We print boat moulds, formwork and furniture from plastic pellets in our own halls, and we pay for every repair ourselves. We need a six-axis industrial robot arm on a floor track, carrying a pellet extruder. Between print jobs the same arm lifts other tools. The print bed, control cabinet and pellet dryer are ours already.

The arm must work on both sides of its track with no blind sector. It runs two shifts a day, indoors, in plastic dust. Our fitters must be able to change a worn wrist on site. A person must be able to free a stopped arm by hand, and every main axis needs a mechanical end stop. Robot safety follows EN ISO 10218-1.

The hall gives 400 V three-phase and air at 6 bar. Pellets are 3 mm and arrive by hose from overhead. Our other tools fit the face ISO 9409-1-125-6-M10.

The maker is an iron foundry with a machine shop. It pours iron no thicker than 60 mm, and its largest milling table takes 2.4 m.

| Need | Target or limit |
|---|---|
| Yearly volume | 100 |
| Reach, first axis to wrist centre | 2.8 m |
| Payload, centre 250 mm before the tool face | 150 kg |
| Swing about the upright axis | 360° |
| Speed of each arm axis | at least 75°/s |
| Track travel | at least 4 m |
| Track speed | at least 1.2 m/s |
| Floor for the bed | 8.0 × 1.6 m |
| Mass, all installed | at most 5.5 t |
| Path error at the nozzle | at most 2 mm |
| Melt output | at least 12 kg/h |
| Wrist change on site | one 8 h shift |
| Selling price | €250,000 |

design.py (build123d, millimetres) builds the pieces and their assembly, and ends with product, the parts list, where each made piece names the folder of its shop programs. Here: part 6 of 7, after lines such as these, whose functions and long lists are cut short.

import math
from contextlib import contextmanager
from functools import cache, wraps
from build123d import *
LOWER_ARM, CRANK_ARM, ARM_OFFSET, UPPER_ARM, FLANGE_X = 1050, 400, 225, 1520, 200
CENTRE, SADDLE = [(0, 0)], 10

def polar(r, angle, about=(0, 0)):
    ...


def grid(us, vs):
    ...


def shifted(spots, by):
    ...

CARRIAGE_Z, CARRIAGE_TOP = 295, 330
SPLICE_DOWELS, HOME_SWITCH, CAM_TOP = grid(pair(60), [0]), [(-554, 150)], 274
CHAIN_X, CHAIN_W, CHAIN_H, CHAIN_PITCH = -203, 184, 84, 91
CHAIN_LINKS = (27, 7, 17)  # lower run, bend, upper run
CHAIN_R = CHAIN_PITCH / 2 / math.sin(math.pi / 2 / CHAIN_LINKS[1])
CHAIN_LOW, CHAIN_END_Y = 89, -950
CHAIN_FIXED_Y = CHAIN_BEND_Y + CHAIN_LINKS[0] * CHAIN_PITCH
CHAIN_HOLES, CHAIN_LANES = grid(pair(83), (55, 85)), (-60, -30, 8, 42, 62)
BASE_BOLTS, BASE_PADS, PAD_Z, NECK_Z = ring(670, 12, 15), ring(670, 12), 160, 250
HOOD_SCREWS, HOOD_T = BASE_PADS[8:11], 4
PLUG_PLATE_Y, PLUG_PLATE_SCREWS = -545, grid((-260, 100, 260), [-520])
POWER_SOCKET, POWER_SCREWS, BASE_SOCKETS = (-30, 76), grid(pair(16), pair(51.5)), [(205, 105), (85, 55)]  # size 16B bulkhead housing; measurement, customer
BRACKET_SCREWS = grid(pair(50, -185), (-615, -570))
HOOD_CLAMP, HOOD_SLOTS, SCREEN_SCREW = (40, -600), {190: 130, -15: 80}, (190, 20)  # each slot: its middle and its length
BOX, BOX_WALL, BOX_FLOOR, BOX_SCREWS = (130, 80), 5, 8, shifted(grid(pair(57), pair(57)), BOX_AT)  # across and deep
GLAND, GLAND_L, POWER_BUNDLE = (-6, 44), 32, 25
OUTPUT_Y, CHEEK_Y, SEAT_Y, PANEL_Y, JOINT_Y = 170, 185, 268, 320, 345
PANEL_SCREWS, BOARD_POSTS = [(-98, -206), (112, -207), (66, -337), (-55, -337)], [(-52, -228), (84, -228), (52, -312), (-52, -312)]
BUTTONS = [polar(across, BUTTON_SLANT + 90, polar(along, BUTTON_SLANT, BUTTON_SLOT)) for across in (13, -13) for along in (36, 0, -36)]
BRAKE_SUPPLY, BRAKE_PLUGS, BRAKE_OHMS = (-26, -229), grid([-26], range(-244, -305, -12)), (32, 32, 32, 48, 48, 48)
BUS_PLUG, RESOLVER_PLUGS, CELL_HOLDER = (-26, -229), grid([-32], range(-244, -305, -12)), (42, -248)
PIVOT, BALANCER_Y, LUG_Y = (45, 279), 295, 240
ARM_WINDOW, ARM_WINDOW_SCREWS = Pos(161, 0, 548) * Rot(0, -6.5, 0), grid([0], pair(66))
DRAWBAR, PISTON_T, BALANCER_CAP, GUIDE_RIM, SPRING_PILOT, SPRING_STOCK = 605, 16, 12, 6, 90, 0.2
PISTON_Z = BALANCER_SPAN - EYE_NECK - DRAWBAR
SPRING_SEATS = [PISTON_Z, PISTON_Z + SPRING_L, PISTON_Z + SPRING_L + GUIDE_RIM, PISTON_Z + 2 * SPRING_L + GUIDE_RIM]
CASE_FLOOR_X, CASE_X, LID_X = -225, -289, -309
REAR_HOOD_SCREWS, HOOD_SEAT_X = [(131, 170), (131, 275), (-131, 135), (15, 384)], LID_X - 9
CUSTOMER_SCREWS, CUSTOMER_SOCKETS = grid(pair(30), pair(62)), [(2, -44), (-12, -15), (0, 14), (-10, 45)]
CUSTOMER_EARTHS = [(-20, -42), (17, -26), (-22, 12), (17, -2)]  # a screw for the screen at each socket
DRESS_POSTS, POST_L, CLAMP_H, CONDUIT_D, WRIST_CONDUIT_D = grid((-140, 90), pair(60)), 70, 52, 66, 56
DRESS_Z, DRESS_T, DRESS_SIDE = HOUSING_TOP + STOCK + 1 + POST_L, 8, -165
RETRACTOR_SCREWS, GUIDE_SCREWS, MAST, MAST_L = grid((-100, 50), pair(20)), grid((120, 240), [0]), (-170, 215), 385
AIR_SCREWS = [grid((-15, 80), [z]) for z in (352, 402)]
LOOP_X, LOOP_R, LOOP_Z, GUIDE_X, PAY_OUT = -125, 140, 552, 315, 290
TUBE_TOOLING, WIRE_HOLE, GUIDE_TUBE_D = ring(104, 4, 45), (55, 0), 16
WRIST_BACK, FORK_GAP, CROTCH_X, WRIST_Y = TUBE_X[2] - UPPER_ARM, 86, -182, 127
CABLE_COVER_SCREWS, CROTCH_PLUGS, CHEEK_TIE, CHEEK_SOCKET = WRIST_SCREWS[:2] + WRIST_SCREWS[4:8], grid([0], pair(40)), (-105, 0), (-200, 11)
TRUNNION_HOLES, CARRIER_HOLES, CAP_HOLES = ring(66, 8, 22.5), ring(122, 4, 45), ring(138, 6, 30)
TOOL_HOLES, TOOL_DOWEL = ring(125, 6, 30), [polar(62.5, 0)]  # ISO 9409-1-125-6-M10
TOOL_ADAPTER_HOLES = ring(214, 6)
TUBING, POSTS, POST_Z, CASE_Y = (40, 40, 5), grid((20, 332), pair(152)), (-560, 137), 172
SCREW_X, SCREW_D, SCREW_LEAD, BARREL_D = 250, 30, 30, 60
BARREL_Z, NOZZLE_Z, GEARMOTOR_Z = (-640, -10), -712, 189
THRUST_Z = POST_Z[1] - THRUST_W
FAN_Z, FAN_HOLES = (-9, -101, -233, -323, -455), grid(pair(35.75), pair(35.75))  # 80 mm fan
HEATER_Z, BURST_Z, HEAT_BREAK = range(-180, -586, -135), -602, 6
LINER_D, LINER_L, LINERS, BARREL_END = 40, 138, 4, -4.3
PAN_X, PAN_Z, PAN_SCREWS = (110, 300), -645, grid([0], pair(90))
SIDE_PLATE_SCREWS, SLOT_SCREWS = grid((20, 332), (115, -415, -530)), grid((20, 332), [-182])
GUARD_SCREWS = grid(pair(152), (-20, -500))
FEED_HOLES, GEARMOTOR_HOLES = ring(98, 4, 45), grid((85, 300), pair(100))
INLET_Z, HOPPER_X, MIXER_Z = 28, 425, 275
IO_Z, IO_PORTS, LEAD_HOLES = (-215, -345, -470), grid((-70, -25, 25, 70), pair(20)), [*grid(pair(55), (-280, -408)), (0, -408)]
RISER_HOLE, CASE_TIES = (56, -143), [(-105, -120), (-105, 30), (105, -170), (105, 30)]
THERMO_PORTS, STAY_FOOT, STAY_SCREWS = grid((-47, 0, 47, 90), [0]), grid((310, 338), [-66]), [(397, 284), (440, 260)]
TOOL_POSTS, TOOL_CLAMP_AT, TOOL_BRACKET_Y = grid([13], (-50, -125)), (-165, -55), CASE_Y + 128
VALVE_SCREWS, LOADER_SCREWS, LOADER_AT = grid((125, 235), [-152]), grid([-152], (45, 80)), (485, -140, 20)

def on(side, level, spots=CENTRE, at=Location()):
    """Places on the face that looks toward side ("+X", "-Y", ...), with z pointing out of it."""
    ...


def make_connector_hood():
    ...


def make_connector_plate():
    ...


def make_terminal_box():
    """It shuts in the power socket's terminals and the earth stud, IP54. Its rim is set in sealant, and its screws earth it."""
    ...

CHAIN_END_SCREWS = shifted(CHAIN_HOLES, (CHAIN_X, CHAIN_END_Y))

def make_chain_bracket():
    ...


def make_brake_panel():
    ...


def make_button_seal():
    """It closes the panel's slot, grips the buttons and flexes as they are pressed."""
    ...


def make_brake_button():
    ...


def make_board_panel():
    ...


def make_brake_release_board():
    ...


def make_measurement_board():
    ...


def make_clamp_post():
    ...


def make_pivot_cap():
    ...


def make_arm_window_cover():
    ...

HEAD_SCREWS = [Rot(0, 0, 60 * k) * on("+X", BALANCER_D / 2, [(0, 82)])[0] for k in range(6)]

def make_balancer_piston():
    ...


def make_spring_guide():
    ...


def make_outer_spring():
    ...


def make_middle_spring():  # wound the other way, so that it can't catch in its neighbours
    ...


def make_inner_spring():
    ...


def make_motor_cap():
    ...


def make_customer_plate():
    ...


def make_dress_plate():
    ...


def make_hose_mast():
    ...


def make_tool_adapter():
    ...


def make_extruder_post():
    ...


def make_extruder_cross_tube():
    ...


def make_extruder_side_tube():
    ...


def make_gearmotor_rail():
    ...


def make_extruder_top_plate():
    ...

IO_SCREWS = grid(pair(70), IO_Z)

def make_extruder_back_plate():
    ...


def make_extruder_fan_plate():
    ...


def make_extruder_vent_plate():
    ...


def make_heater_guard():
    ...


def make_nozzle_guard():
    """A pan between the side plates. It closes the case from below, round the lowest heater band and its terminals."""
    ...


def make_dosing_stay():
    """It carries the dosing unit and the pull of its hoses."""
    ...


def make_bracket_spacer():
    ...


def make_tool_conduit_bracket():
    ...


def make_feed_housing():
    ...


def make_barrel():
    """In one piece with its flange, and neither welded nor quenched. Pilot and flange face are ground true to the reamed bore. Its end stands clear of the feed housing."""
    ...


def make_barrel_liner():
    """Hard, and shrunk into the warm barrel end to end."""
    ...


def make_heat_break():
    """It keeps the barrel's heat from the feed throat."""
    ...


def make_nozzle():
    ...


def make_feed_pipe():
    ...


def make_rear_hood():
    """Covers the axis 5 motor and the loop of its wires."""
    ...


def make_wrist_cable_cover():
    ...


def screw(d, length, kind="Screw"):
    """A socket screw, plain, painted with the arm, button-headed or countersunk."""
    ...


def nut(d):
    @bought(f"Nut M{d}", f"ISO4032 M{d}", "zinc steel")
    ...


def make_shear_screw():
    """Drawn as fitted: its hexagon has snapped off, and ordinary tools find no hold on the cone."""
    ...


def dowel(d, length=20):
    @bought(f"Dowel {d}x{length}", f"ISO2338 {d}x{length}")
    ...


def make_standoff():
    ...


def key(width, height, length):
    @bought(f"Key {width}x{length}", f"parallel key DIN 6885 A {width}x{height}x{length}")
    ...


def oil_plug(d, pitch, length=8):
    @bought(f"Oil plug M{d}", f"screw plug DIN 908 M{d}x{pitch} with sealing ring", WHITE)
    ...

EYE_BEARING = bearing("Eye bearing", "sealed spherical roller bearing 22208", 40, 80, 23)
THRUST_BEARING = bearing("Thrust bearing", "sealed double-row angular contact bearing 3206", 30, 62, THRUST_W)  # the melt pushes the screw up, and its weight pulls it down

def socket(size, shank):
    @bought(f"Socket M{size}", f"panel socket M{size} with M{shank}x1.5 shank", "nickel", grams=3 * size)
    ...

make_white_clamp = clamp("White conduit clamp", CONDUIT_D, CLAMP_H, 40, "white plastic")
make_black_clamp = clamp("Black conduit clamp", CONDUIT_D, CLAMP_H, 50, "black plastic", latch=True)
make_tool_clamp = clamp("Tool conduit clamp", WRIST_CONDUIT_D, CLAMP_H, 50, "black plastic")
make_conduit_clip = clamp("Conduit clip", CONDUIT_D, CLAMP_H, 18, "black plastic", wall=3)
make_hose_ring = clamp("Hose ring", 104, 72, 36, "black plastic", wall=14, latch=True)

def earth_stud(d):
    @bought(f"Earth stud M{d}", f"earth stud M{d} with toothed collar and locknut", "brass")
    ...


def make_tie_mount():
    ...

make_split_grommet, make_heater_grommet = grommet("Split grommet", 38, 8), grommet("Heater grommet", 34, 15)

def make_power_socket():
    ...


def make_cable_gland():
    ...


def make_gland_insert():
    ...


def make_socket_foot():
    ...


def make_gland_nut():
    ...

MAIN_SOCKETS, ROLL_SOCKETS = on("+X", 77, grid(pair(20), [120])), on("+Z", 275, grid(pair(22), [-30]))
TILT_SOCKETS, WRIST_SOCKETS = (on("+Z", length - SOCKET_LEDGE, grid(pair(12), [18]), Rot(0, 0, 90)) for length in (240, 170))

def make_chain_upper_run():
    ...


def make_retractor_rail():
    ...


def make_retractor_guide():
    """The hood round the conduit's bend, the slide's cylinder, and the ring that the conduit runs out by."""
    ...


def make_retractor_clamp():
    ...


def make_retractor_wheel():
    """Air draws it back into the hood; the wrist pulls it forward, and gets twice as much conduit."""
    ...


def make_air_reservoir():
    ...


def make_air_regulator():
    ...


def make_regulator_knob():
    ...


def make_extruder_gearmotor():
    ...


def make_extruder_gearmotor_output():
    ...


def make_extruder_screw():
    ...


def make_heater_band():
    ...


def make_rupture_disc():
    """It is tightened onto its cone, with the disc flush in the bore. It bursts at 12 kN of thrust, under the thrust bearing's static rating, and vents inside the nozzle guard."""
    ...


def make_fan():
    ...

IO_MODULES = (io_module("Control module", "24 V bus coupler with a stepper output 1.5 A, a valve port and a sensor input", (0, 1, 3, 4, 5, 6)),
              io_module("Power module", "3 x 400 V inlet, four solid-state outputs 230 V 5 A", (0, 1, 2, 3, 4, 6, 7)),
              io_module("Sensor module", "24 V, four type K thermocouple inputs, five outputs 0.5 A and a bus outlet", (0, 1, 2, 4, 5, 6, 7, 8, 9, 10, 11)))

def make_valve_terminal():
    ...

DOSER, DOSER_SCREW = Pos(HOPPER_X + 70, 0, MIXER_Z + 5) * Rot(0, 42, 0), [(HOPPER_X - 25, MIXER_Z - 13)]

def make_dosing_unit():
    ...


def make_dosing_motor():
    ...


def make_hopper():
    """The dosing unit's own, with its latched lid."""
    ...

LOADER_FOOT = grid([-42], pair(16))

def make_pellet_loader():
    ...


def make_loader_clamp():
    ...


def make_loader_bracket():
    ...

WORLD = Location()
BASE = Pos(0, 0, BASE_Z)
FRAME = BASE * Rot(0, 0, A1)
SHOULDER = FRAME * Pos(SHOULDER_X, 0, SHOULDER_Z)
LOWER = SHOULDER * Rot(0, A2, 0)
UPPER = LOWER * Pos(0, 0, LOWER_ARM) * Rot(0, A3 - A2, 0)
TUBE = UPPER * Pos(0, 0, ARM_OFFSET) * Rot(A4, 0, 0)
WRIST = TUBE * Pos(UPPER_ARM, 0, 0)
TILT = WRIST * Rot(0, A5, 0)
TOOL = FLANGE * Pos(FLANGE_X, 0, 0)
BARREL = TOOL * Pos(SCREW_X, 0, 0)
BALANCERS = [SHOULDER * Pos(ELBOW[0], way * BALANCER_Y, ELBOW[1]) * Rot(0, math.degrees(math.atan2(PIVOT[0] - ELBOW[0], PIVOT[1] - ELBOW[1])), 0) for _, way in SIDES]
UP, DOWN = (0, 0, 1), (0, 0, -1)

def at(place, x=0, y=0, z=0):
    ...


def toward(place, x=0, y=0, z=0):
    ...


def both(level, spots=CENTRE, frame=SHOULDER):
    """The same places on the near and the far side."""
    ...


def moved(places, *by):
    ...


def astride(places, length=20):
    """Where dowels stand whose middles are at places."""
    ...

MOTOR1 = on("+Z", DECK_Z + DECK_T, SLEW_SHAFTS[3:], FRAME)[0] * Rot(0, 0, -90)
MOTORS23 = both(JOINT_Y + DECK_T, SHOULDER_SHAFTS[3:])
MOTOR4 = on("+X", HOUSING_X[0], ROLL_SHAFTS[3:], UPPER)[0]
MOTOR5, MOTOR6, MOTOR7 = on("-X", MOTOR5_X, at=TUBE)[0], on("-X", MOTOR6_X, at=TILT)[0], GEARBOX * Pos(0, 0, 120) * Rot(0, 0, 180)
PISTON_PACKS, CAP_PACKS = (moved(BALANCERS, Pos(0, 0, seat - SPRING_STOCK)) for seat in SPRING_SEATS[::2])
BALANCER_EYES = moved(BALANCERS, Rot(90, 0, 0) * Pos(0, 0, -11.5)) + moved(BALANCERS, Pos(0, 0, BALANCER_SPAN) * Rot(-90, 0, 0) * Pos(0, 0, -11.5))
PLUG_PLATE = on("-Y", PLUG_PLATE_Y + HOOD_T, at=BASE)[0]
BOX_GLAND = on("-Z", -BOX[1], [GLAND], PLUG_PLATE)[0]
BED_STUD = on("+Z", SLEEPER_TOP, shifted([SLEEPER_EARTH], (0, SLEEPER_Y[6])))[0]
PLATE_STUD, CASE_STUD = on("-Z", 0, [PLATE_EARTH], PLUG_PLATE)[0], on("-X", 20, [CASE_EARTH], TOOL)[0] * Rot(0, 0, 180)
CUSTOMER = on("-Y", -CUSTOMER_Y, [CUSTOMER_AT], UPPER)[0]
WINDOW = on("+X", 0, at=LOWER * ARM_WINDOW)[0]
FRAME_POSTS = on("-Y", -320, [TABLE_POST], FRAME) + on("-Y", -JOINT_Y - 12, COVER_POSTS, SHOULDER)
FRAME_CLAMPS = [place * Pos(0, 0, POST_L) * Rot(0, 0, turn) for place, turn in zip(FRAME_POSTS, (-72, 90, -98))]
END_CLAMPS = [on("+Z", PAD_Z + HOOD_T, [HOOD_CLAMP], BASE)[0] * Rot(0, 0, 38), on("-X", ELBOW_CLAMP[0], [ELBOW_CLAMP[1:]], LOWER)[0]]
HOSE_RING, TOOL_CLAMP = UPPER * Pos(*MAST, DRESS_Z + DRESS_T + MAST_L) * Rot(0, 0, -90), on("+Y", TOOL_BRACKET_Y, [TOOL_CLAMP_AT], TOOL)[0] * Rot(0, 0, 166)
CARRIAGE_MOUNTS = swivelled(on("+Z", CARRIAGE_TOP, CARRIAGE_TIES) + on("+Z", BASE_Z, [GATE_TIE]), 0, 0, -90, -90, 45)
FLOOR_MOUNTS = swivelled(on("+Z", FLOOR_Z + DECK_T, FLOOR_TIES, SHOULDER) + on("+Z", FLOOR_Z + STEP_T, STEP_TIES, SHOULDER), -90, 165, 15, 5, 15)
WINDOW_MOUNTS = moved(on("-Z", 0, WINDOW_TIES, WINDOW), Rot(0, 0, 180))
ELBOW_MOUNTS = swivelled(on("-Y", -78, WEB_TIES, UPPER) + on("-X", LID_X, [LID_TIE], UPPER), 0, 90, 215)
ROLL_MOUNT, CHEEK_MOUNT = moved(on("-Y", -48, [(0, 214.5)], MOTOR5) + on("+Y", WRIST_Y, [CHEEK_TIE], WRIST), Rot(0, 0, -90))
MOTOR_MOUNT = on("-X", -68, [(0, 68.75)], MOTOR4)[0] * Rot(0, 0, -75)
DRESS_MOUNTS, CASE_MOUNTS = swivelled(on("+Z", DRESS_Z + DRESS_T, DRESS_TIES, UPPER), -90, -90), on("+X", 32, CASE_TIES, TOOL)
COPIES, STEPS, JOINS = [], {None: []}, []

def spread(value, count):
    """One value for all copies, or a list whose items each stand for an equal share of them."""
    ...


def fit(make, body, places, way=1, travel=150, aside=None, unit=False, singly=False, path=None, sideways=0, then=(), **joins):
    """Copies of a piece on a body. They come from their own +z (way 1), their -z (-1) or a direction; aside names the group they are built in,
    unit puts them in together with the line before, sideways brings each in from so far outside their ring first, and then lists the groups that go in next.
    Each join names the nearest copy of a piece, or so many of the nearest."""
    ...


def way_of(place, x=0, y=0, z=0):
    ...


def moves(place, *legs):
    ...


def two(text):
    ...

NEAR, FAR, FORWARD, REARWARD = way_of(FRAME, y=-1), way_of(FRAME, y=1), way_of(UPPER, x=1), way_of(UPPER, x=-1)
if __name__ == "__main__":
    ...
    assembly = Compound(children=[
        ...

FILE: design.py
        *fit(make_inner_spring, two("balancer"), CAP_PACKS, -1, 700, two("balancer")),  # Inner spring
        *fit(make_spring_guide, two("guide"), moved(BALANCERS, Pos(0, 0, SPRING_SEATS[1] + GUIDE_RIM / 2)), -1, 450, two("balancer")),  # Spring guide
        *fit(make_outer_spring, two("balancer"), PISTON_PACKS, -1, 420, two("balancer")),  # Outer spring
        *fit(make_middle_spring, two("balancer"), PISTON_PACKS, -1, 420, two("balancer")),  # Middle spring
        *fit(make_inner_spring, two("balancer"), PISTON_PACKS, -1, 420, two("balancer")),  # Inner spring
        *fit(make_balancer_piston, two("drawbar"), moved(BALANCERS, Pos(0, 0, PISTON_Z)), -1, aside=two("balancer")),  # Balancer piston
        *fit(screw(20, 50), two("drawbar"), moved(BALANCERS, *on("-Z", PISTON_Z - PISTON_T)), travel=180, aside=two("balancer"),
             then=[(f"{side} balancer head", way_of(BALANCERS[0], z=-1), 100, f"{side} balancer") for side in ("near", "far")]),  # Screw M20x50
        *fit(make_shear_screw, two("balancer"), moved(BALANCERS, *HEAD_SCREWS), travel=60, aside=two("balancer")),  # Shear-off screw M8x20
        *fit(EYE_BEARING[1], two("balancer") + two("drawbar"), BALANCER_EYES, aside=two("balancer") * 2, press="Balancer eye"),  # Eye bearing outer
        *fit(EYE_BEARING[0], ["upper arm", "frame"], BALANCER_EYES, unit=True, then=[("near balancer", NEAR, 400), ("far balancer", FAR, 400)]),  # Eye bearing inner
        *fit(make_pivot_cap, ["upper arm", "frame"], both(BALANCER_Y + 11.5, frame=UPPER) + both(BALANCER_Y + 11.5, [PIVOT])),  # Pivot cap
        # harness, connectors, boards and covers
        *fit(make_split_grommet, "tilt", on("+Y", 88, at=TILT), press="Tilt trunnion"),  # Split grommet
        *fit(make_tie_mount, "carriage", CARRIAGE_MOUNTS[:4], travel=30),  # Tie mount
        *fit(make_socket_foot, "tube", on("+Y", WRIST_Y, [CHEEK_SOCKET], WRIST), travel=30),  # Socket foot
        *fit(make_tie_mount, "tube", [CHEEK_MOUNT, ROLL_MOUNT], travel=30),  # Tie mount
        *fit(make_connector_plate, "carriage", PLUG_PLATE, aside="hood"),  # Connector plate
        *fit(make_power_socket, "carriage", on("+Z", HOOD_T, [POWER_SOCKET], PLUG_PLATE), aside="hood"),  # Power socket
        *fit(screw(4, 8, "Button screw"), "carriage", on("+Z", HOOD_T + 4, shifted(POWER_SCREWS, POWER_SOCKET), PLUG_PLATE) + on("+Z", HOOD_T, [SCREEN_SCREW], PLUG_PLATE), aside="hood"),  # Button screw M4x8
        *fit(socket(23, 20), "carriage", on("+Z", HOOD_T, BASE_SOCKETS, PLUG_PLATE), aside="hood"),  # Socket M23
        *fit(earth_stud(4), "carriage", PLATE_STUD, aside="hood"),  # Earth stud M4
        *fit(make_terminal_box, "carriage", PLUG_PLATE, aside="terminal box"),  # Terminal box
        *fit(make_cable_gland, "carriage", BOX_GLAND, aside="terminal box"),  # Cable gland
        *fit(make_gland_insert, "carriage", BOX_GLAND, unit=True),  # Gland insert
        *fit(make_gland_nut, "carriage", on("-Z", -BOX_FLOOR, at=BOX_GLAND), aside="terminal box", then=[("terminal box", (0, 1, 0), 100, "hood")]),  # Gland nut
        *fit(screw(5, 12, "Button screw"), "carriage", on("+Z", HOOD_T, BOX_SCREWS, PLUG_PLATE), aside="hood"),  # Button screw M5x12
        *fit(make_connector_hood, "carriage", BASE, travel=220, aside="hood"),  # Connector hood
        *fit(make_chain_bracket, "carriage", BASE, aside="hood"),  # Chain bracket
        *fit(screw(6, 16, "Button screw"), "carriage", on("+Z", PAD_Z + HOOD_T, PLUG_PLATE_SCREWS, BASE) + on("+Z", PAD_Z + 2 * HOOD_T, BRACKET_SCREWS, BASE), aside="hood"),  # Button screw M6x16
        *fit(nut(6), "carriage", on("-Z", PAD_Z - HOOD_T, PLUG_PLATE_SCREWS, BASE) + on("-Z", PAD_Z, BRACKET_SCREWS, BASE), travel=20, aside="hood", then=[("hood", UP, 0, None, [[0, 0, 60], [0, -600, 0]])]),  # Nut M6
        *fit(screw(12, 20, "White screw"), "carriage", on("+Z", PAD_Z + HOOD_T, HOOD_SCREWS, BASE), travel=100),  # White screw M12x20
        *fit(make_chain_upper_run, "carriage", Pos(CHAIN_X, 0, 0), path=[[0, -80, 0], [0, 0, 600]]),  # Energy chain upper run
        *fit(screw(6, 16, "Button screw"), "carriage", on("+Z", PAD_Z + 2 * HOOD_T, CHAIN_END_SCREWS, BASE)),  # Button screw M6x16
        *fit(make_brake_panel, "frame", on("-Y", -PANEL_Y, at=SHOULDER), aside="near panel"),  # Brake panel
        *fit(make_button_seal, "frame", on("-Y", -PANEL_Y, at=SHOULDER), -1, aside="near panel", glue="Brake panel"),  # Button seal
        *fit(make_brake_button, "frame", on("-Y", -PANEL_Y, BUTTONS, SHOULDER), -1, aside="near panel", press="Button seal"),  # Brake button
        *fit(make_board_panel, "frame", on("-Y", PANEL_Y + 3, at=SHOULDER), aside="far panel"),  # Board panel
        *fit(make_standoff, "frame", on("+Y", -PANEL_Y - 3, BOARD_POSTS, SHOULDER), -1, aside="near panel", press="Brake panel"),  # Standoff
        *fit(make_standoff, "frame", on("-Y", PANEL_Y + 3, BOARD_POSTS, SHOULDER), -1, aside="far panel", press="Board panel"),  # Standoff
        *fit(make_brake_release_board, "frame", on("-Y", 14.6 - PANEL_Y, at=SHOULDER), -1, aside="near panel"),  # Brake release board
        *fit(make_measurement_board, "frame", on("-Y", PANEL_Y - 13, at=SHOULDER), aside="far panel"),  # Measurement board
        *fit(screw(4, 8, "Button screw"), "frame", moved(both(PANEL_Y - 14.6, BOARD_POSTS), Rot(180, 0, 0)), aside=two("panel"), then=[("near panel", NEAR, 150), ("far panel", FAR, 150)]),  # Button screw M4x8
        *fit(screw(6, 12, "Button screw"), "frame", both(PANEL_Y + 3, PANEL_SCREWS)),  # Button screw M6x12
        *fit(make_arm_window_cover, "lower arm", WINDOW, aside="window cover"),  # Arm window cover
        *fit(make_tie_mount, "lower arm", WINDOW_MOUNTS, aside="window cover", then=[("window cover", way_of(WINDOW, z=1), 100)]),  # Tie mount
        *fit(screw(6, 16, "Button screw"), "lower arm", on("+Z", 6, ARM_WINDOW_SCREWS, WINDOW)),  # Button screw M6x16
        *fit(make_motor_cap, "tilt", on("-X", 0, at=TILT), travel=100),  # Motor cap
        *fit(screw(5, 16, "White screw"), "tilt", on("-X", -136, CAP_HOLES, TILT), travel=50),  # White screw M5x16
        *fit(oil_plug(10, 1), "tilt", on("-X", -168, at=TILT), travel=50),  # Oil plug M10
        *fit(make_wrist_cable_cover, "tube", WRIST, way_of(WRIST, y=1)),  # Wrist cable cover
        *fit(screw(6, 20, "White screw"), "tube", on("+Y", WRIST_Y + 8, CABLE_COVER_SCREWS, WRIST)),  # White screw M6x20
        *fit(make_rear_hood, "upper arm", UPPER, REARWARD, 220),  # Rear hood
        *fit(screw(8, 45, "White screw"), "upper arm", on("-X", HOOD_SEAT_X, REAR_HOOD_SCREWS, UPPER), travel=240),  # White screw M8x45
        *fit(make_customer_plate, "upper arm", CUSTOMER),  # Customer plate
        *fit(socket(23, 20), "upper arm", on("+Z", 4, CUSTOMER_SOCKETS, CUSTOMER)),  # Socket M23
        *fit(screw(4, 10, "Button screw"), "upper arm", on("+Z", 4, CUSTOMER_SCREWS, CUSTOMER)),  # Button screw M4x10
        *fit(screw(4, 8, "Button screw"), "upper arm", on("+Z", 4, CUSTOMER_EARTHS, CUSTOMER)),  # Button screw M4x8
        # extruder
        *fit(make_extruder_top_plate, "flange", TOOL, aside="extruder"),  # Extruder top plate
        *fit(make_extruder_post, "flange", [TOOL * Pos(x, y, 0) * Rot(0, 0, 180 * (y > 0)) for x, y in POSTS], -1, aside="extruder", weld="Extruder top plate"),  # Extruder post
        *fit(make_extruder_back_plate, "flange", on("+X", 20, at=TOOL), -1, aside="extruder", weld=("Extruder post", 2)),  # Extruder back plate
        *fit(make_extruder_cross_tube, "flange", [TOOL * Pos(x, 0, POST_Z[0] + 20) for x, _ in POSTS[::2]], -1, aside="extruder", weld=("Extruder post", 2)),  # Extruder cross tube
        *fit(make_extruder_side_tube, "flange", [TOOL * Pos(0, y, POST_Z[0] + 20) for _, y in POSTS[:2]], -1, aside="extruder", weld=("Extruder post", 2)),  # Extruder side tube
        *fit(make_tie_mount, "flange", CASE_MOUNTS, travel=500, aside="extruder"),  # Tie mount
        *fit(make_heater_grommet, "flange", on("-X", 26, LEAD_HOLES[3:4], TOOL), aside="extruder", press="Extruder back plate"),  # Heater grommet
        *fit(make_feed_housing, "flange", BARREL, aside="barrel"),  # Feed housing
        *fit(make_heat_break, "flange", BARREL, -1, aside="barrel"),  # Heat break
        *fit(make_barrel, "flange", BARREL, aside="barrel tube"),  # Barrel
        *fit(make_barrel_liner, "flange", [BARREL * Pos(0, 0, BARREL_END - k * LINER_L) for k in range(LINERS, 0, -1)], 1, 620, "barrel tube", singly=True, press="Barrel", then=[("barrel tube", way_of(TOOL, z=-1), 100, "barrel")]),  # Barrel liner
        *fit(screw(10, 40), "flange", on("-Z", BARREL_Z[1] - HEAT_BREAK - 16, FEED_HOLES, BARREL), aside="barrel"),  # Screw M10x40
        *fit(make_heater_band, "flange", [BARREL * Pos(0, 0, z) for z in HEATER_Z], -1, 600, "barrel", singly=True, clamp="Barrel"),  # Heater band
        *fit(screw(6, 25), "flange", on("+X", 12, grid([49], HEATER_Z), BARREL), aside="barrel"),  # Screw M6x25
        *fit(make_nozzle, "flange", BARREL, -1, aside="barrel"),  # Nozzle
        *fit(make_rupture_disc, "flange", on("-Y", -BARREL_D / 2, [(0, BURST_Z)], BARREL), aside="barrel"),  # Rupture disc
        *fit(make_extruder_screw, "screw", BARREL, travel=820, aside="barrel"),  # Extruder screw
        *fit(THRUST_BEARING[0], "screw", BARREL * Pos(0, 0, THRUST_Z), travel=200, aside="barrel", press="Extruder screw"),  # Thrust bearing inner
        *fit(THRUST_BEARING[1], "flange", BARREL * Pos(0, 0, THRUST_Z), unit=True, then=[("barrel", way_of(TOOL, z=-1), 900, "extruder")]),  # Thrust bearing outer
        *fit(screw(10, 30), "flange", on("+Z", POST_Z[1] + 12, FEED_HOLES, BARREL), aside="extruder"),  # Screw M10x30
        *fit(make_feed_pipe, "flange", TOOL, way_of(TOOL, 1, 0, 1), 250, "extruder"),  # Feed pipe
        *fit(make_dosing_stay, "flange", on("-Y", -40, at=TOOL), way_of(TOOL, z=1), aside="extruder"),  # Dosing stay
        *fit(screw(6, 16), "flange", on("+Z", POST_Z[1] + 17, STAY_FOOT, TOOL), aside="extruder"),  # Screw M6x16
        *fit(make_gearmotor_rail, "flange", [TOOL * Pos(0, y, GEARMOTOR_Z - 20) for _, y in GEARMOTOR_HOLES[:2]], travel=250, aside="extruder"),  # Gearmotor rail
        *fit(make_valve_terminal, "flange", TOOL, aside="extruder"),  # Valve terminal
        *fit(screw(5, 20), "flange", on("-Z", POST_Z[1], VALVE_SCREWS, TOOL), aside="extruder"),  # Screw M5x20
        *fit(key(8, 7, 56), "screw", BARREL * Pos(8.5, 0, GEARMOTOR_Z + 45), path=moves(TOOL, (20, 0, 0), (0, 0, 200)), aside="extruder"),  # Key 8x56
        *fit(make_extruder_gearmotor, "flange", TOOL, travel=200, aside="extruder"),  # Extruder gearmotor
        *fit(make_extruder_gearmotor_output, "screw", BARREL * Pos(0, 0, GEARMOTOR_Z), unit=True),  # Extruder gearmotor output
        *fit(screw(8, 65), "flange", on("+Z", GEARMOTOR_Z + 14, GEARMOTOR_HOLES, TOOL), travel=80, aside="extruder"),  # Screw M8x65
        *fit(make_dosing_unit, "flange", TOOL, aside="extruder", clamp="Feed pipe"),  # Dosing unit
        *fit(make_dosing_motor, "flange", TOOL * DOSER, unit=True),  # Dosing motor
        *fit(make_hopper, "flange", TOOL * Pos(HOPPER_X, 0, MIXER_Z + 75), unit=True),  # Hopper
        *fit(screw(6, 60), "flange", on("+Y", 40, DOSER_SCREW, TOOL), aside="extruder"),  # Screw M6x60
        *fit(screw(6, 16), "flange", on("-Y", -45, STAY_SCREWS, TOOL), travel=60, aside="extruder"),  # Screw M6x16
        *fit(make_loader_bracket, "flange", TOOL, way_of(TOOL, x=1), aside="extruder"),  # Loader bracket
        *fit(screw(5, 12, "Button screw"), "flange", on("+X", 358, LOADER_SCREWS, TOOL), aside="extruder"),  # Button screw M5x12
        *fit(make_pellet_loader, "flange", TOOL * Pos(*LOADER_AT), way_of(TOOL, x=1), aside="extruder"),  # Pellet loader
        *fit(make_loader_clamp, "flange", TOOL * Pos(*LOADER_AT), unit=True, clamp="Pellet loader"),  # Loader clamp
        *fit(screw(6, 16), "flange", on("-Z", -6, LOADER_FOOT, TOOL * Pos(*LOADER_AT)), aside="extruder"),  # Screw M6x16
        *fit(earth_stud(4), "flange", CASE_STUD, aside="extruder"),  # Earth stud M4

        *fit(IO_MODULES[0], "flange", TOOL * Pos(0, 0, IO_Z[0]), way_of(TOOL, x=-1), aside="extruder"),  # Control module
        *fit(IO_MODULES[1], "flange", TOOL * Pos(0, 0, IO_Z[1]), way_of(TOOL, x=-1), aside="extruder"),  # Power module
        *fit(IO_MODULES[2], "flange", TOOL * Pos(0, 0, IO_Z[2]), way_of(TOOL, x=-1), aside="extruder"),  # Sensor module
        *fit(screw(5, 20), "flange", on("+X", 32, IO_SCREWS, TOOL), travel=100, aside="extruder"),  # Screw M5x20
        *fit(make_extruder_fan_plate, "flange", on("-Y", -CASE_Y, at=TOOL), aside="fan plate"),  # Extruder fan plate
        *fit(make_fan, "flange", on("+Y", -CASE_Y, grid([SCREW_X], FAN_Z), TOOL), aside="fan plate"),  # Fan
        *fit(screw(4, 10, "Button screw"), "flange", moved(on("-Y", -CASE_Y, grid([SCREW_X], FAN_Z), TOOL), *on("+Z", 2, FAN_HOLES)), aside="fan plate", then=[("fan plate", way_of(TOOL, y=-1), 150, "extruder")]),  # Button screw M4x10
        *fit(make_extruder_vent_plate, "flange", on("-Y", CASE_Y + 2, at=TOOL), -1, aside="extruder"),  # Extruder vent plate
        *fit(screw(5, 10, "Button screw"), "flange", both(CASE_Y + 2, SIDE_PLATE_SCREWS, TOOL) + both(CASE_Y, SLOT_SCREWS, TOOL), aside="extruder"),  # Button screw M5x10
        *fit(make_heater_guard, "flange", on("+X", 352, at=TOOL), way_of(TOOL, z=-1), 700, "extruder"),  # Heater guard
        *fit(screw(5, 10, "Button screw"), "flange", on("+X", 354, GUARD_SCREWS, TOOL), travel=40, aside="extruder"),  # Button screw M5x10
        *fit(make_nozzle_guard, "flange", TOOL, -1, aside="extruder"),  # Nozzle guard
        *fit(screw(5, 10, "Button screw"), "flange", moved([TOOL * Pos(x, 0, 0) for x, _ in POSTS[::2]], *on("-Z", POST_Z[0] - 2, PAN_SCREWS)), aside="extruder"),  # Button screw M5x10
        *fit(dowel(10), "flange", astride(on("+X", 0, TOOL_DOWEL, TOOL)), press="Tool flange"),  # Dowel 10x20
        *fit(make_tool_adapter, "flange", on("+X", 0, at=TOOL)),  # Tool adapter
        *fit(screw(10, 35, "Sunk screw"), "flange", on("+X", 20, TOOL_HOLES, TOOL), then=[("extruder", way_of(TOOL, x=1), 200)]),  # Sunk screw M10x35
        *fit(screw(8, 30), "flange", on("-X", 0, TOOL_ADAPTER_HOLES, TOOL), travel=66, sideways=700),  # Screw M8x30
        # dress pack
        *fit(make_clamp_post, "upper arm", on("+Z", DRESS_Z - POST_L, DRESS_POSTS, UPPER)),  # Clamp post
        *fit(make_dress_plate, "upper arm", UPPER, aside="dress pack"),  # Dress plate
        *fit(make_retractor_rail, "upper arm", UPPER, aside="dress pack"),  # Retractor rail
        *fit(screw(8, 20), "upper arm", on("-Z", DRESS_Z, RETRACTOR_SCREWS, UPPER), aside="dress pack"),  # Screw M8x20
        *fit(make_air_reservoir, "upper arm", UPPER, NEAR, aside="dress pack"),  # Air reservoir
        *fit(make_air_regulator, "upper arm", UPPER, NEAR, aside="dress pack"),  # Air regulator
        *fit(make_regulator_knob, "upper arm", UPPER, unit=True),  # Regulator knob
        *fit(screw(6, 16, "Button screw"), "upper arm", on("+Y", DRESS_SIDE + DRESS_T, AIR_SCREWS[0] + AIR_SCREWS[1], UPPER), aside="dress pack"),  # Button screw M6x16
        *fit(make_tie_mount, "upper arm", DRESS_MOUNTS, aside="dress pack"),  # Tie mount
        *fit(make_hose_mast, "upper arm", UPPER * Pos(*MAST, DRESS_Z + DRESS_T), travel=250, aside="dress pack"),  # Hose mast
        *fit(screw(10, 25), "upper arm", on("-Z", DRESS_Z, [MAST], UPPER), aside="dress pack"),  # Screw M10x25
        *fit(make_hose_ring, "upper arm", HOSE_RING, aside="dress pack", then=[("dress pack", way_of(UPPER, z=1), 250)]),  # Hose ring
        *fit(screw(10, 20), "upper arm", on("+Z", DRESS_Z + DRESS_T, DRESS_POSTS, UPPER), travel=250),  # Screw M10x20
        *fit(make_retractor_guide, "upper arm", UPPER, aside="retractor"),  # Retractor guide
        *fit(make_retractor_wheel, "retractor", UPPER, unit=True),  # Retractor wheel
        *fit(make_retractor_clamp, "upper arm", UPPER, aside="retractor"),  # Retractor clamp
        *fit(screw(8, 35), "upper arm", on("-Z", DRESS_Z + DRESS_T + 40, [(GUIDE_X, -LOOP_R)], UPPER), aside="retractor",
             then=[("retractor", UP, 0, None, moves(UPPER, (0, 0, 20), (0, -600, 0)))]),  # Screw M8x35
        *fit(screw(8, 35), "upper arm", on("+Z", DRESS_Z + DRESS_T + 61, GUIDE_SCREWS, UPPER), travel=250),  # Screw M8x35
        *fit(make_clamp_post, "frame", FRAME_POSTS),  # Clamp post
        *fit(make_white_clamp, "frame", FRAME_CLAMPS[:2]),  # White conduit clamp
        *fit(make_conduit_clip, "frame", FRAME_CLAMPS[2]),  # Conduit clip
        *fit(make_bracket_spacer, "flange", on("+Y", 0, TOOL_POSTS, TOOL)),  # Bracket spacer
        *fit(make_tool_conduit_bracket, "flange", on("-Y", TOOL_BRACKET_Y, at=TOOL), -1),  # Tool conduit bracket
        *fit(nut(8), "flange", moved(on("-Y", CASE_Y - TUBING[0], TOOL_POSTS, TOOL), Rot(0, 0, 30)), path=moves(TOOL, (-50, 0, 0), (0, 100, 0), (0, 0, -700))),  # Nut M8
        *fit(screw(8, 180), "flange", on("+Y", TOOL_BRACKET_Y, TOOL_POSTS, TOOL), travel=250),  # Screw M8x180
        *fit(make_tie_mount, "upper arm", MOTOR_MOUNT, travel=30),  # Tie mount
        *fit(make_tool_clamp, "flange", TOOL_CLAMP),  # Tool conduit clamp
        *fit(make_black_clamp, ["carriage", "lower arm"], END_CLAMPS),  # Black conduit clamp
        *fit(nut(10), "carriage", on("-Z", PAD_Z, [HOOD_CLAMP], BASE), travel=60),  # Nut M10
    ])

    # ============================================================ wiring
    PLUG_LENGTHS = {"heavy-duty": 60, "M23": 64, "M17": 52, "M12 power": 46, "M12": 40, "M8": 32}
    PHASES, RESOLVER, BUS = ("U", "V", "W"), ("EXC", "GND", "SIN{}", "MID", "COS{}", "MID"), ("+24V", "GND", "BUS_A", "BUS_B")
    MOTOR_PINS, BRAKE_PIN = (1, 2, 6, 3), 4  # U, V, W and PE on the 5+PE servo insert, whose third contact is the leading earth; the brake takes 4 and 5
    SIGNAL_PIN, PLUS_PIN, MINUS_PIN = 4, 1, 3  # of an A-coded M12 sensor or output port, IEC 60947-5-2
    DIN_47100 = ("white", "brown", "green", "yellow", "grey", "pink", "blue", "red", "black", "violet", "orange", "turquoise")

    def end(copy, by, place, exit=None, **words):
        """A plug on the socket at place; an angled one has its exit, in the socket's own axes. With it go the start and the direction of the free length."""
        stands, out = next((v for k, v in PLUG_LENGTHS.items() if by.startswith(k)), 0), Vector(toward(place, *(exit or UP)))
        start = Vector(at(place, z=0.5 * stands)) + out * (0.3 * stands) if exit else Vector(at(place, z=stands))
        entry = {"on": copy, "by": by, "at": at(place), "out": toward(place, z=1), "row": toward(place, x=1), "exit": exit and list(out), **words}
        return {k: v for k, v in entry.items() if v}, start, out

    def board_end(name, ref, spot, way):
        place = on(("+Y", "-Y")[way > 0], way * (PANEL_Y + 25), [spot], SHOULDER)[0]  # it is plugged before its panel is home
        return {"board": f"{name}-1", "ref": ref, "keyed": "numbered flags"}, place.position, place.z_axis.direction

    def hold(place, height=0, **words):
        return {"at": at(place, z=height), "along": toward(place, y=1), **words}, Vector(at(place, z=height)), place.y_axis.direction

    def copy_at(place, *makes):
        return min((c for c in COPIES if c["make"] in makes), key=lambda c: (c["place"].position - place.position).length)["name"]

    def tie(place, bundle, **words):
        return hold(place, SADDLE + bundle / 2, tie=copy_at(place, make_tie_mount), **words)

    def clamped(place):
        return hold(place, CLAMP_H, by=copy_at(place, make_white_clamp, make_black_clamp, make_tool_clamp, make_conduit_clip))

    def fork(frame, spot, along, **words):
        return hold(frame * Plane(spot, z_dir=along).location * Rot(90, 0, 0), **words)

    def led(frame, *spots):
        return [at(frame, *spot) for spot in spots]

    def curve_length(points, leaves, arrives):
        chords = [b - a for a, b in zip(points, points[1:])]
        turns = [chords[0].get_angle(leaves), *[a.get_angle(b) / 2 for a, b in zip(chords, chords[1:])], chords[-1].get_angle(arrives)]
        return math.ceil(sum(chord.length + min(chord.length, 300) * math.radians(a + b) ** 2 / 24 for chord, a, b in zip(chords, turns, turns[1:])) + (turns[0] + turns[-1]) / 10)

    def harness(name, after, ends, holds, runs, cables, wires=(), later=None, first=()):
        """A stretch without a length of its own is cut to the curve through its points. With later, all but the ties in first and the plugs on covers wait for that step."""
        nodes = ends | holds
        for key, (words, *_) in nodes.items():
            if later and key not in first and TURN.get(words.get("tie") or words.get("on") or words.get("by"), math.inf) <= TURN[later]:
                words.setdefault("after", later)

        def measured(via):
            marks, out = [k for k, item in enumerate(via) if isinstance(item, str)], via[:1]
            for i, j in zip(marks, marks[1:]):
                if not isinstance(via[i + 1], int):
                    (_, start, leaves), (_, stop, arrives) = nodes[via[i]], nodes[via[j]]
                    out.append(curve_length([start, *map(Vector, via[i + 1:j]), stop], leaves, -arrives if via[j] in ends else arrives))
                out += via[i + 1:j + 1]
            return out
        return {"name": name, "after": after, "ends": {k: v[0] for k, v in ends.items()}, "holds": {k: v[0] for k, v in holds.items()}, "cables": cables, "wires": list(wires),
                "runs": [run | {"via": measured(run["via"])} if isinstance(run, dict) else measured(run) for run in runs]}

    def covered(cover, *via):
        return {"via": list(via), "cover": cover}

    def cable(kind, source, target, nets, amps, first=(1, 1), **words):
        """first gives, for each end, its first pin or all its pins."""
        amps = spread(amps, len(nets))
        pins = [range(start, start + len(nets)) if isinstance(start, int) else start for start in first]
        colours = ("black", "brown", "grey", "blue") if amps[0] > 1.5 else DIN_47100
        cores = [[net, str(pins[0][k]), str(pins[1][k]), *(["green-yellow"] if net == "PE" else [colours[k % len(colours)], amps[k]])] for k, net in enumerate(nets)]
        return {"kind": kind, "from": source, "to": target, "cores": cores, **words}

    def motor_nets(axis):
        return [f"{phase}{axis}" for phase in PHASES] + ["PE"]

    def through_chain(lane, bundle):
        """The open end toward the cabinet, the ties on both combs, and the runs between them."""
        x, low = CHAIN_X + CHAIN_LANES[lane], CHAIN_LOW - CHAIN_H / 2 + 12 + bundle / 2
        holds = {"fixed": fork(WORLD, (x, CHAIN_FIXED_Y + 25, low), (0, -1, 0), tie="Energy chain lower run-1"),
                 "moving": fork(WORLD, (x, CHAIN_END_Y + 25, low + 2 * CHAIN_R), (0, 1, 0), tie="Energy chain upper run-1")}
        runs = [["cabinet", "fixed"], {"via": ["fixed", sum(CHAIN_LINKS) * CHAIN_PITCH + 56, "moving"], "chain": True, "in": "Energy chain upper run-1"}]
        return {"cabinet": end(None, "open", on("-Y", CHAIN_FIXED_Y + 300, [(x, low)])[0])}, holds, runs

    def chain_harness(name, lane, bundle, ends, holds, runs, cables):
        cabinet, combs, chain = through_chain(lane, bundle)
        return harness(name, "Energy chain lower run-1", cabinet | ends, combs | holds, chain + runs, cables, later=LAST, first=["fixed"])

    def port(module, k, by="M12 4"):
        return end(f"{IO_MODULES[module].name}-1", by, on("-X", -32, shifted(IO_PORTS + THERMO_PORTS, (0, IO_Z[module])), TOOL)[k], keyed="numbered flags", fitted_in_place=True)

    def lead(name, source, target, way, kind, nets=(), amps=0, **words):
        wires = cable(kind, "a", "b", nets, amps, **words) if nets else {"kind": kind, "from": "a", "to": "b", **words}
        return harness(name, LAST, {"a": source, "b": target}, {}, [["a", *way, "b"]], [wires])

    def earth_lug(place, d):
        words, start, out = end(copy_at(place, earth_stud(d)), f"ring M{d}", place * Pos(0, 0, d / 2) * Rot(-90, 0, 0), row=toward(place, z=1))
        return words, start + out * 10, out

    def earth_lead(name, after, place, d, target, way, size):
        return harness(name, after, {"stud": earth_lug(place, d), "b": target}, {}, [["stud", *way, "b"]], [], [["PE", "stud.1", "b.1", f"{size} mm2 flex green-yellow"]])

    TURN, LAST, AXIS_NUMBERS = {c["name"]: k for k, c in enumerate(COPIES)}, COPIES[-1]["name"], range(1, 7)
    POWER_FRONT, POWER_BACK = on("+Z", HOOD_T + 28, [POWER_SOCKET], PLUG_PLATE) + on("-Z", HOOD_T - 8, [POWER_SOCKET], PLUG_PLATE)
    SIGNAL_FRONTS, SIGNAL_BACKS = on("+Z", HOOD_T + 18, BASE_SOCKETS, PLUG_PLATE), on("-Z", HOOD_T - 8, BASE_SOCKETS, PLUG_PLATE)
    POWER_NETS, BRAKE_NETS, CUSTOMER_NETS = [net for k in AXIS_NUMBERS for net in motor_nets(k)[:3]], ("MANUAL", "0V", "RELEASE", "LIFTED"), [f"CS{k + 1}" for k in range(8)]
    # The phases take pins 1 to 18 of the power socket, and the brakes its far corner. All earths meet on the rail of its leading PE contact.
    BRAKE_PINS = range(29, 33)
    POWER_TERMINALS = dict(enumerate(grid((-9, -2, 5, 12), range(-28, 29, 8)), 1)) | {f"PE{k}": spot for k, spot in enumerate(grid([-15], range(-24, 25, 8)), 1)}

    def motor_cable(k, kind, amps, **words):
        return cable(kind, "power", f"motor {k}", motor_nets(k), amps, ((3 * k - 2, 3 * k - 1, 3 * k, f"PE{k}"), MOTOR_PINS), **words)

    LARGE_PLUGS, SMALL_PLUGS = ("M23 6", "M23 12"), ("M17 6", "M12 8")  # power, 630 V, and resolver; the screens end on their shells
    # copy, place, sockets, plugs, exit
    MOTORS = [("Main motor stator-2", MOTOR1, MAIN_SOCKETS, LARGE_PLUGS, (0, -1, 0)), ("Main motor stator-3", MOTORS23[0], MAIN_SOCKETS, LARGE_PLUGS, (-0.4, -1, 0)),
              ("Main motor stator-4", MOTORS23[1], MAIN_SOCKETS[::-1], LARGE_PLUGS, (0.4, -1, 0)), ("Roll motor stator-1", MOTOR4, ROLL_SOCKETS, ("M17 6", "M17 12"), (0.4, -1, 0)),
              ("Tilt motor stator-1", MOTOR5, TILT_SOCKETS, SMALL_PLUGS, (0, -1, 0)), ("Wrist motor stator-1", MOTOR6, WRIST_SOCKETS, SMALL_PLUGS, (0, -1, 0)),
              ("Main motor stator-1", MOTOR7, MAIN_SOCKETS, LARGE_PLUGS, (0, -1, 0))]
    MOTOR_ENDS = [{f"{role} {k}": end(copy, by, place * mouth * Pos(0, 0, 8), way) for role, mouth, by in zip(("motor", "resolver"), sockets, plugs)}
                  for k, (copy, place, sockets, plugs, way) in enumerate(MOTORS, 1)]
    SPIRAL = [(LID_X - 15 - 1.5 * k, *polar(73 + 34 / k - 12 / (34 - k), 137 - 44.2 * k, (0, ARM_OFFSET))) for k in range(1, 34)]  # winds and unwinds with axis 4
    BASE_COIL = [*[(*polar(190 - 6 * k, 225 - 45 * k), 40 + k) for k in range(12)], (*polar(108, 45), 66), (*polar(80, 0), 100), (*polar(42, -48), 155)]  # opens and closes with axis 1
    WRIST_COIL = [(x, 148 + 1.5 * k, z) for k in range(8) for x, z in [polar(72 - 2.5 * k, 110 - 45 * k)]]  # with axis 5
    RESOLVER_CABLE, WRIST_CABLE = "6x0.08 screened twisted-pair robot cable", "4x0.5 screened PTFE robot cable"  # a resolver cable's drain wire goes to pin 7 of its plug on the board
    WRIST_PLUGS = {"motor 6": ("Socket foot-1", WRIST_Y + 16, CHEEK_SOCKET[1]), "resolver 6": ("Wrist housing-1", WRIST_Y + 9, -13)}  # under the cable cover, so that the wrist comes off as a unit

    def wrist_plugs(side, other):
        return {name: end(copy, by, on(side, CHEEK_SOCKET[0], [spot], WRIST)[0], mates=f"{other}.{name}", fitted_in_place=True) for by, (name, (copy, *spot)) in zip(SMALL_PLUGS, WRIST_PLUGS.items())}

    def brake_wires(k, source, first, target):
        return [[net, f"{source}.{first + n}", f"{target}.{BRAKE_PIN + n}", f"AWG24 PTFE 600 V {colour}", 24 / BRAKE_OHMS[k - 1]] for n, (net, colour) in enumerate(((f"BRAKE{k}", "red"), ("0V", "blue")))]

    ROBOT_HARNESS = harness(
        "Robot", "Bolt M20x110-3",
        {"power": end("Power socket-1", "screw", POWER_BACK, after="Power socket-1", pins={str(pin): at(POWER_BACK, *spot) for pin, spot in POWER_TERMINALS.items()}),
         "signal": end("Socket M23-1", "solder", SIGNAL_BACKS[0], pitch=3), "customer": end("Socket M23-2", "solder", SIGNAL_BACKS[1], pitch=2),
         "earth": earth_lug(PLATE_STUD, 4), "brakes": board_end("Brake release board", "J1", BRAKE_SUPPLY, -1), "bus": board_end("Measurement board", "J1", BUS_PLUG, 1),
         **{f"brake {k}": board_end("Brake release board", f"J{k + 1}", BRAKE_PLUGS[k - 1], -1) for k in AXIS_NUMBERS},
         **{f"input {k}": board_end("Measurement board", f"J{k + 1}", RESOLVER_PLUGS[k - 1], 1) for k in AXIS_NUMBERS},
         **{f"outlet {k}": end(f"Socket M23-{k + 3}", "solder", place, pitch=4) for k, place in enumerate(on("-Z", -4, CUSTOMER_SOCKETS, CUSTOMER))},
         **{name: plug for ends in MOTOR_ENDS[:5] for name, plug in ends.items()}, **wrist_plugs("-X", "Wrist")},
        {"gland": fork(BOX_GLAND, (0, 0, GLAND_L / 2), UP, by="Gland insert-1", after="Terminal box-1"), "signals": tie(CARRIAGE_MOUNTS[4], 9), "gate": fork(BASE, (0, -345, 28), (0, 1, -0.1)),
         "floor": tie(FLOOR_MOUNTS[0], 28), "near": tie(FLOOR_MOUNTS[1], 22), "far": tie(FLOOR_MOUNTS[2], 21),
         "rear near": tie(FLOOR_MOUNTS[3], 15), "rear far": tie(FLOOR_MOUNTS[4], 15),
         "near gap": fork(SHOULDER, (-105, -322, -292), (-0.3, -1, 0)), "far gap": fork(SHOULDER, (-105, 322, -292), (-0.3, 1, 0.1)),
         "window": tie(WINDOW_MOUNTS[0], 19), "window top": tie(WINDOW_MOUNTS[1], 19), "elbow": tie(ELBOW_MOUNTS[0], 19), "web": tie(ELBOW_MOUNTS[1], 14),
         "lid": tie(ELBOW_MOUNTS[2], 14), "roll": tie(ROLL_MOUNT, 12), "hood": fork(UPPER, (-328, -92, 130), UP), "room": fork(WRIST, (-345, 60, 0), (1, 0.3, 0))},
        [["power", "gland", "gate"], ["power", *led(BASE, (-42, -498, 58), (-56, -506, 42), (-62, -530, 58)), "earth"],
         ["signal", *led(BASE, (180, -488, 88), (110, -474, 36)), "signals"], covered("sleeve", "customer", 143, *led(BASE, (98, -492, 50), (88, -462, 24)), "signals", *led(BASE, (18, -390, 20)), "gate"),
         covered("braid", "gate", *led(BASE, (-4, -290, 28), (-45, -205, 40), *BASE_COIL, (0, -8, 235), (0, 0, 440)), *led(FRAME, (20, 0, 492), (75, 0, 508)), "floor"),
         *[covered("ties", "floor", *led(SHOULDER, (-35, way * 10, -311), (15, way * 62, -313)), name) for name, way in (("near", -1), ("far", 1))],
         *[[side, *led(SHOULDER, (32 - 5 * n, way * 195, -303)), name] for side, way, first, role in (("near", -1, "brakes", "brake"), ("far", 1, "bus", "input"))  # low, under the horns
           for n, name in enumerate([first, *[f"{role} {k}" for k in AXIS_NUMBERS]])],
         covered("white sleeve", "near", "near gap"), covered("white sleeve", "far", "far gap"),
         *[covered("white sleeve", start, f"{role} {k}") for start, k in (("rear far", 1), ("near gap", 2), ("far gap", 3)) for role in ("motor", "resolver")],
         covered("white sleeve", "near gap", *led(SHOULDER, (-160, -400, -330), (-253, -415, -343), (-350, -355, -340), (-388, -240, -325)), "rear near", "rear far"),
         covered("braid", "floor", 1060, *led(SHOULDER, (30, 0, -270), (90, 0, -130)), *led(LOWER, (105, 0, 60), (60, 0, 250), (115, 0, 420)), "window", 56, "window top",
                 660, *led(LOWER, (70, -20, 720), (-10, -70, 850), (-95, -97, 970)), "elbow"),
         *[covered("white sleeve", "elbow", *led(UPPER, (-60, -100, 68), (20, -115, 88), (85, y, 105)), f"{role} 4") for role, y in (("motor", -180), ("resolver", -145))],
         covered("white sleeve", "elbow", *led(UPPER, (-140, -96, 52)), "web", *led(UPPER, (-300, -94, 62)), "hood", "lid"),
         *[["hood", *led(UPPER, (-345, -96, 156 + 12 * k), (-380, -94, 144 + 25 * k)), f"outlet {k}"] for k in range(4)],
         covered("braid", "lid", *led(UPPER, *SPIRAL), "roll"), *[["roll", *led(TUBE, (-390, 48, 48), (-412, 52, 14 + z), (-419, 26, z)), f"{role} 5"] for role, z in (("motor", 13), ("resolver", -8))],
         covered("braid", "roll", *led(TUBE, (-360, 48, 44), (-310, 54, 4), *[(x, *WIRE_HOLE) for x in (-240, -170, -130, 160, 460, 765, 1095, 1135)]), "room"),
         *[["room", *led(WRIST, (-308, 88, z / 2), (-290, 126, z)), name] for name, (*_, z) in WRIST_PLUGS.items()]],
        [*[motor_cable(k, "4x2.5 screened robot cable", 10) for k in (1, 2, 3)], motor_cable(4, "4x0.75 screened robot cable", 5), *[motor_cable(k, WRIST_CABLE, 4.2, d=4.6) for k in (5, 6)],
         cable("4x0.75 robot cable", "power", "brakes", BRAKE_NETS, [3.8, 3.8, 3.8, 0.01], (BRAKE_PINS, 1)), cable("4x0.25 screened robot cable", "signal", "bus", BUS, 0.3),
         *[cable(RESOLVER_CABLE, f"input {k}", f"resolver {k}", [net.format(k) for net in RESOLVER], 0.05) for k in AXIS_NUMBERS]],
        [*[wire for k in AXIS_NUMBERS for wire in brake_wires(k, f"brake {k}", 1, f"motor {k}")],
         ["PE", "power.PE7", "earth.1", "2.5 mm2 flex green-yellow"],
         *[[net, f"customer.{k + 1}", f"outlet {k // 2}.{k % 2 + 1}", f"AWG24 flex {DIN_47100[k]}", 0.25] for k, net in enumerate(CUSTOMER_NETS)]],
        later=copy_at(ROLL_MOUNT, make_tie_mount), first=("signals", "floor", "near", "far", "rear near", "rear far"))

    WRIST_HARNESS = harness(
        "Wrist", copy_at(ROLL_MOUNT, make_tie_mount), wrist_plugs("+X", "Robot") | {name[:-2]: plug for name, plug in MOTOR_ENDS[5].items()},
        {"cheek": tie(CHEEK_MOUNT, 8), "tilt": fork(TILT, (0, 88, 0), (0, -1, 0), by="Split grommet-1")},
        [*[[name, "cheek"] for name in WRIST_PLUGS], covered("braid", "cheek", *led(WRIST, (-68, 145, 22), *WRIST_COIL, (-20, 150, 34), (-2, 122, 8)), "tilt"),
         *[["tilt", *led(TILT, (-16, 59, 0), (-90, 55, 0), (-120, 44, z / 2), (-129, 18, z)), role] for role, z in (("motor", 12), ("resolver", -12))]],
        [cable(WRIST_CABLE, "motor 6", "motor", motor_nets(6), 4.2, (MOTOR_PINS, MOTOR_PINS), d=4.6), cable(RESOLVER_CABLE, "resolver 6", "resolver", [net.format(6) for net in RESOLVER], 0.05)], brake_wires(6, "motor 6", BRAKE_PIN, "motor"))

    TRACK_HARNESSES = [
        chain_harness("Track motor", 0, 16, MOTOR_ENDS[6] | {"home": end("Home switch-1", "M12 4", on("+Z", CARRIAGE_TOP + 16, HOME_SWITCH)[0], (0, -1, 0))},
                      {"switch": fork(WORLD, (-525, -20, CARRIAGE_TOP + 12), (0, 1, 0))} | {f"tie {k}": tie(place, 16) for k, place in enumerate(CARRIAGE_MOUNTS[:4])},
                      [["moving", *led(WORLD, (-268, -780, 440), (-340, -650, 356), (-480, -500, 345)), "tie 0", "switch", "tie 1", *led(WORLD, (-480, 650, 342)), "tie 2", "tie 3"], ["switch", "home"],
                       *[["tie 3", *led(WORLD, (125, 760, 390)), name] for name in MOTOR_ENDS[6]]],
                      [cable("grey 4x2.5 screened chain cable", "cabinet", "motor 7", motor_nets(7), 10, (1, MOTOR_PINS)), cable("grey 2x0.5 chain cable", "cabinet", "motor 7", ("BRAKE7", "0V"), 0.75, (5, BRAKE_PIN)),
                       cable("grey 6x0.14 screened chain cable", "cabinet", "resolver 7", [f"{net.format('')}7" for net in RESOLVER], 0.05, (7, 1)),
                       cable("grey 3x0.25 chain cable", "cabinet", "home", ("HOME+", "HOME", "HOME-"), 0.02, (13, (PLUS_PIN, SIGNAL_PIN, MINUS_PIN)))]),
        chain_harness("Robot power", 1, 24, {"base": end("Power socket-1", "heavy-duty 32", POWER_FRONT, (-1, 0, 0), amps=16, row=list(UP))}, {}, [["moving", *led(BASE, (-236, -780, 98), (-195, -650, 68)), "base"]],
                      [cable("25x2.5 screened chain cable", "cabinet", "base", [*POWER_NETS, *BRAKE_NETS, "PE"], [10] * 9 + [5] * 9 + [3.8] * 5, (1, [*range(1, 19), *BRAKE_PINS, "PE"]))]),
        chain_harness("Measurement", 4, 12, {"base": end("Socket M23-1", "M23 4", SIGNAL_FRONTS[0])}, {}, [["moving", *led(BASE, (-90, -800, 85), (120, -720, 80)), "base"]],
                      [cable("grey 4x0.5 screened chain cable", "cabinet", "base", BUS, 0.3, d=12)]),
        chain_harness("Customer", 3, 7, {"base": end("Socket M23-2", "M23 8", SIGNAL_FRONTS[1])}, {}, [["moving", *led(BASE, (-110, -790, 70), (30, -700, 55)), "base"]],
                      [cable("8x0.25 chain cable", "cabinet", "base", CUSTOMER_NETS, 0.25)]),
        earth_lead("Bed earth", "Earth stud M6-1", BED_STUD, 6, end(None, "open", on("-Y", 300, [(0, 6)], BED_STUD)[0]), [292], 16)]

    MAINS, ETHERNET, SUPPLY = ("L1", "L2", "L3", "N", "PE"), ("TX+", "RX+", "TX-", "RX-"), ("US", "0VA", "0VS", "UA")
    CONDUIT, RETRACTOR_BEND = "conduit 50", [(*polar(LOOP_R, angle, (LOOP_X, 0)), LOOP_Z) for angle in (270, 225, 180, 135, 90)]
    RISER = [(*RISER_HOLE, z) for z in (125, 165)]
    # The conduits have slack for the whole range of every axis, more than printing alone asks for
    DRESS_PACK = chain_harness(
        "Dress pack", 2, 34,
        {"screw drive": end("Extruder gearmotor-1", "M17 4", on("-X", 101, [(-120, 360)], TOOL)[0], (0, 1, 0)), "cooling": end("Extruder gearmotor-1", "M12 power 3", on("+X", 211, [(-125, 582)], TOOL)[0], (-0.5, -1, 0)),
         "heating": port(1, 7, "M12 power 5"), "supply": port(0, 6, "M12 power 4"), "bus in": port(0, 4), "bus out": port(2, 5),
         "valves": end("Valve terminal-1", "fitting", on("+Z", POST_Z[1] + 54, [(107, -150)], TOOL)[0]), "retractor": end("Air regulator-1", "fitting", on("+X", 105, [(DRESS_SIDE - 12, 396)], UPPER)[0])},
        {"hood": clamped(END_CLAMPS[0]), "table": clamped(FRAME_CLAMPS[0]), "cover": clamped(FRAME_CLAMPS[1]), "clip": clamped(FRAME_CLAMPS[2]), "arm": clamped(END_CLAMPS[1] * Rot(0, 0, 180)),
         "motor": tie(MOTOR_MOUNT, 34), "plate": tie(DRESS_MOUNTS[0], 34, after="@dress pack"), "plate front": tie(DRESS_MOUNTS[1], 34, after="@dress pack"), "ring": fork(UPPER, (GUIDE_X, -LOOP_R, LOOP_Z), (-1, 0, 0), by="Retractor clamp-1"),
         "tool": clamped(TOOL_CLAMP), "tool fork": fork(TOOL, (-35, 205, -180), DOWN),
         "case": tie(CASE_MOUNTS[0], 22), "case top": tie(CASE_MOUNTS[1], 22)},
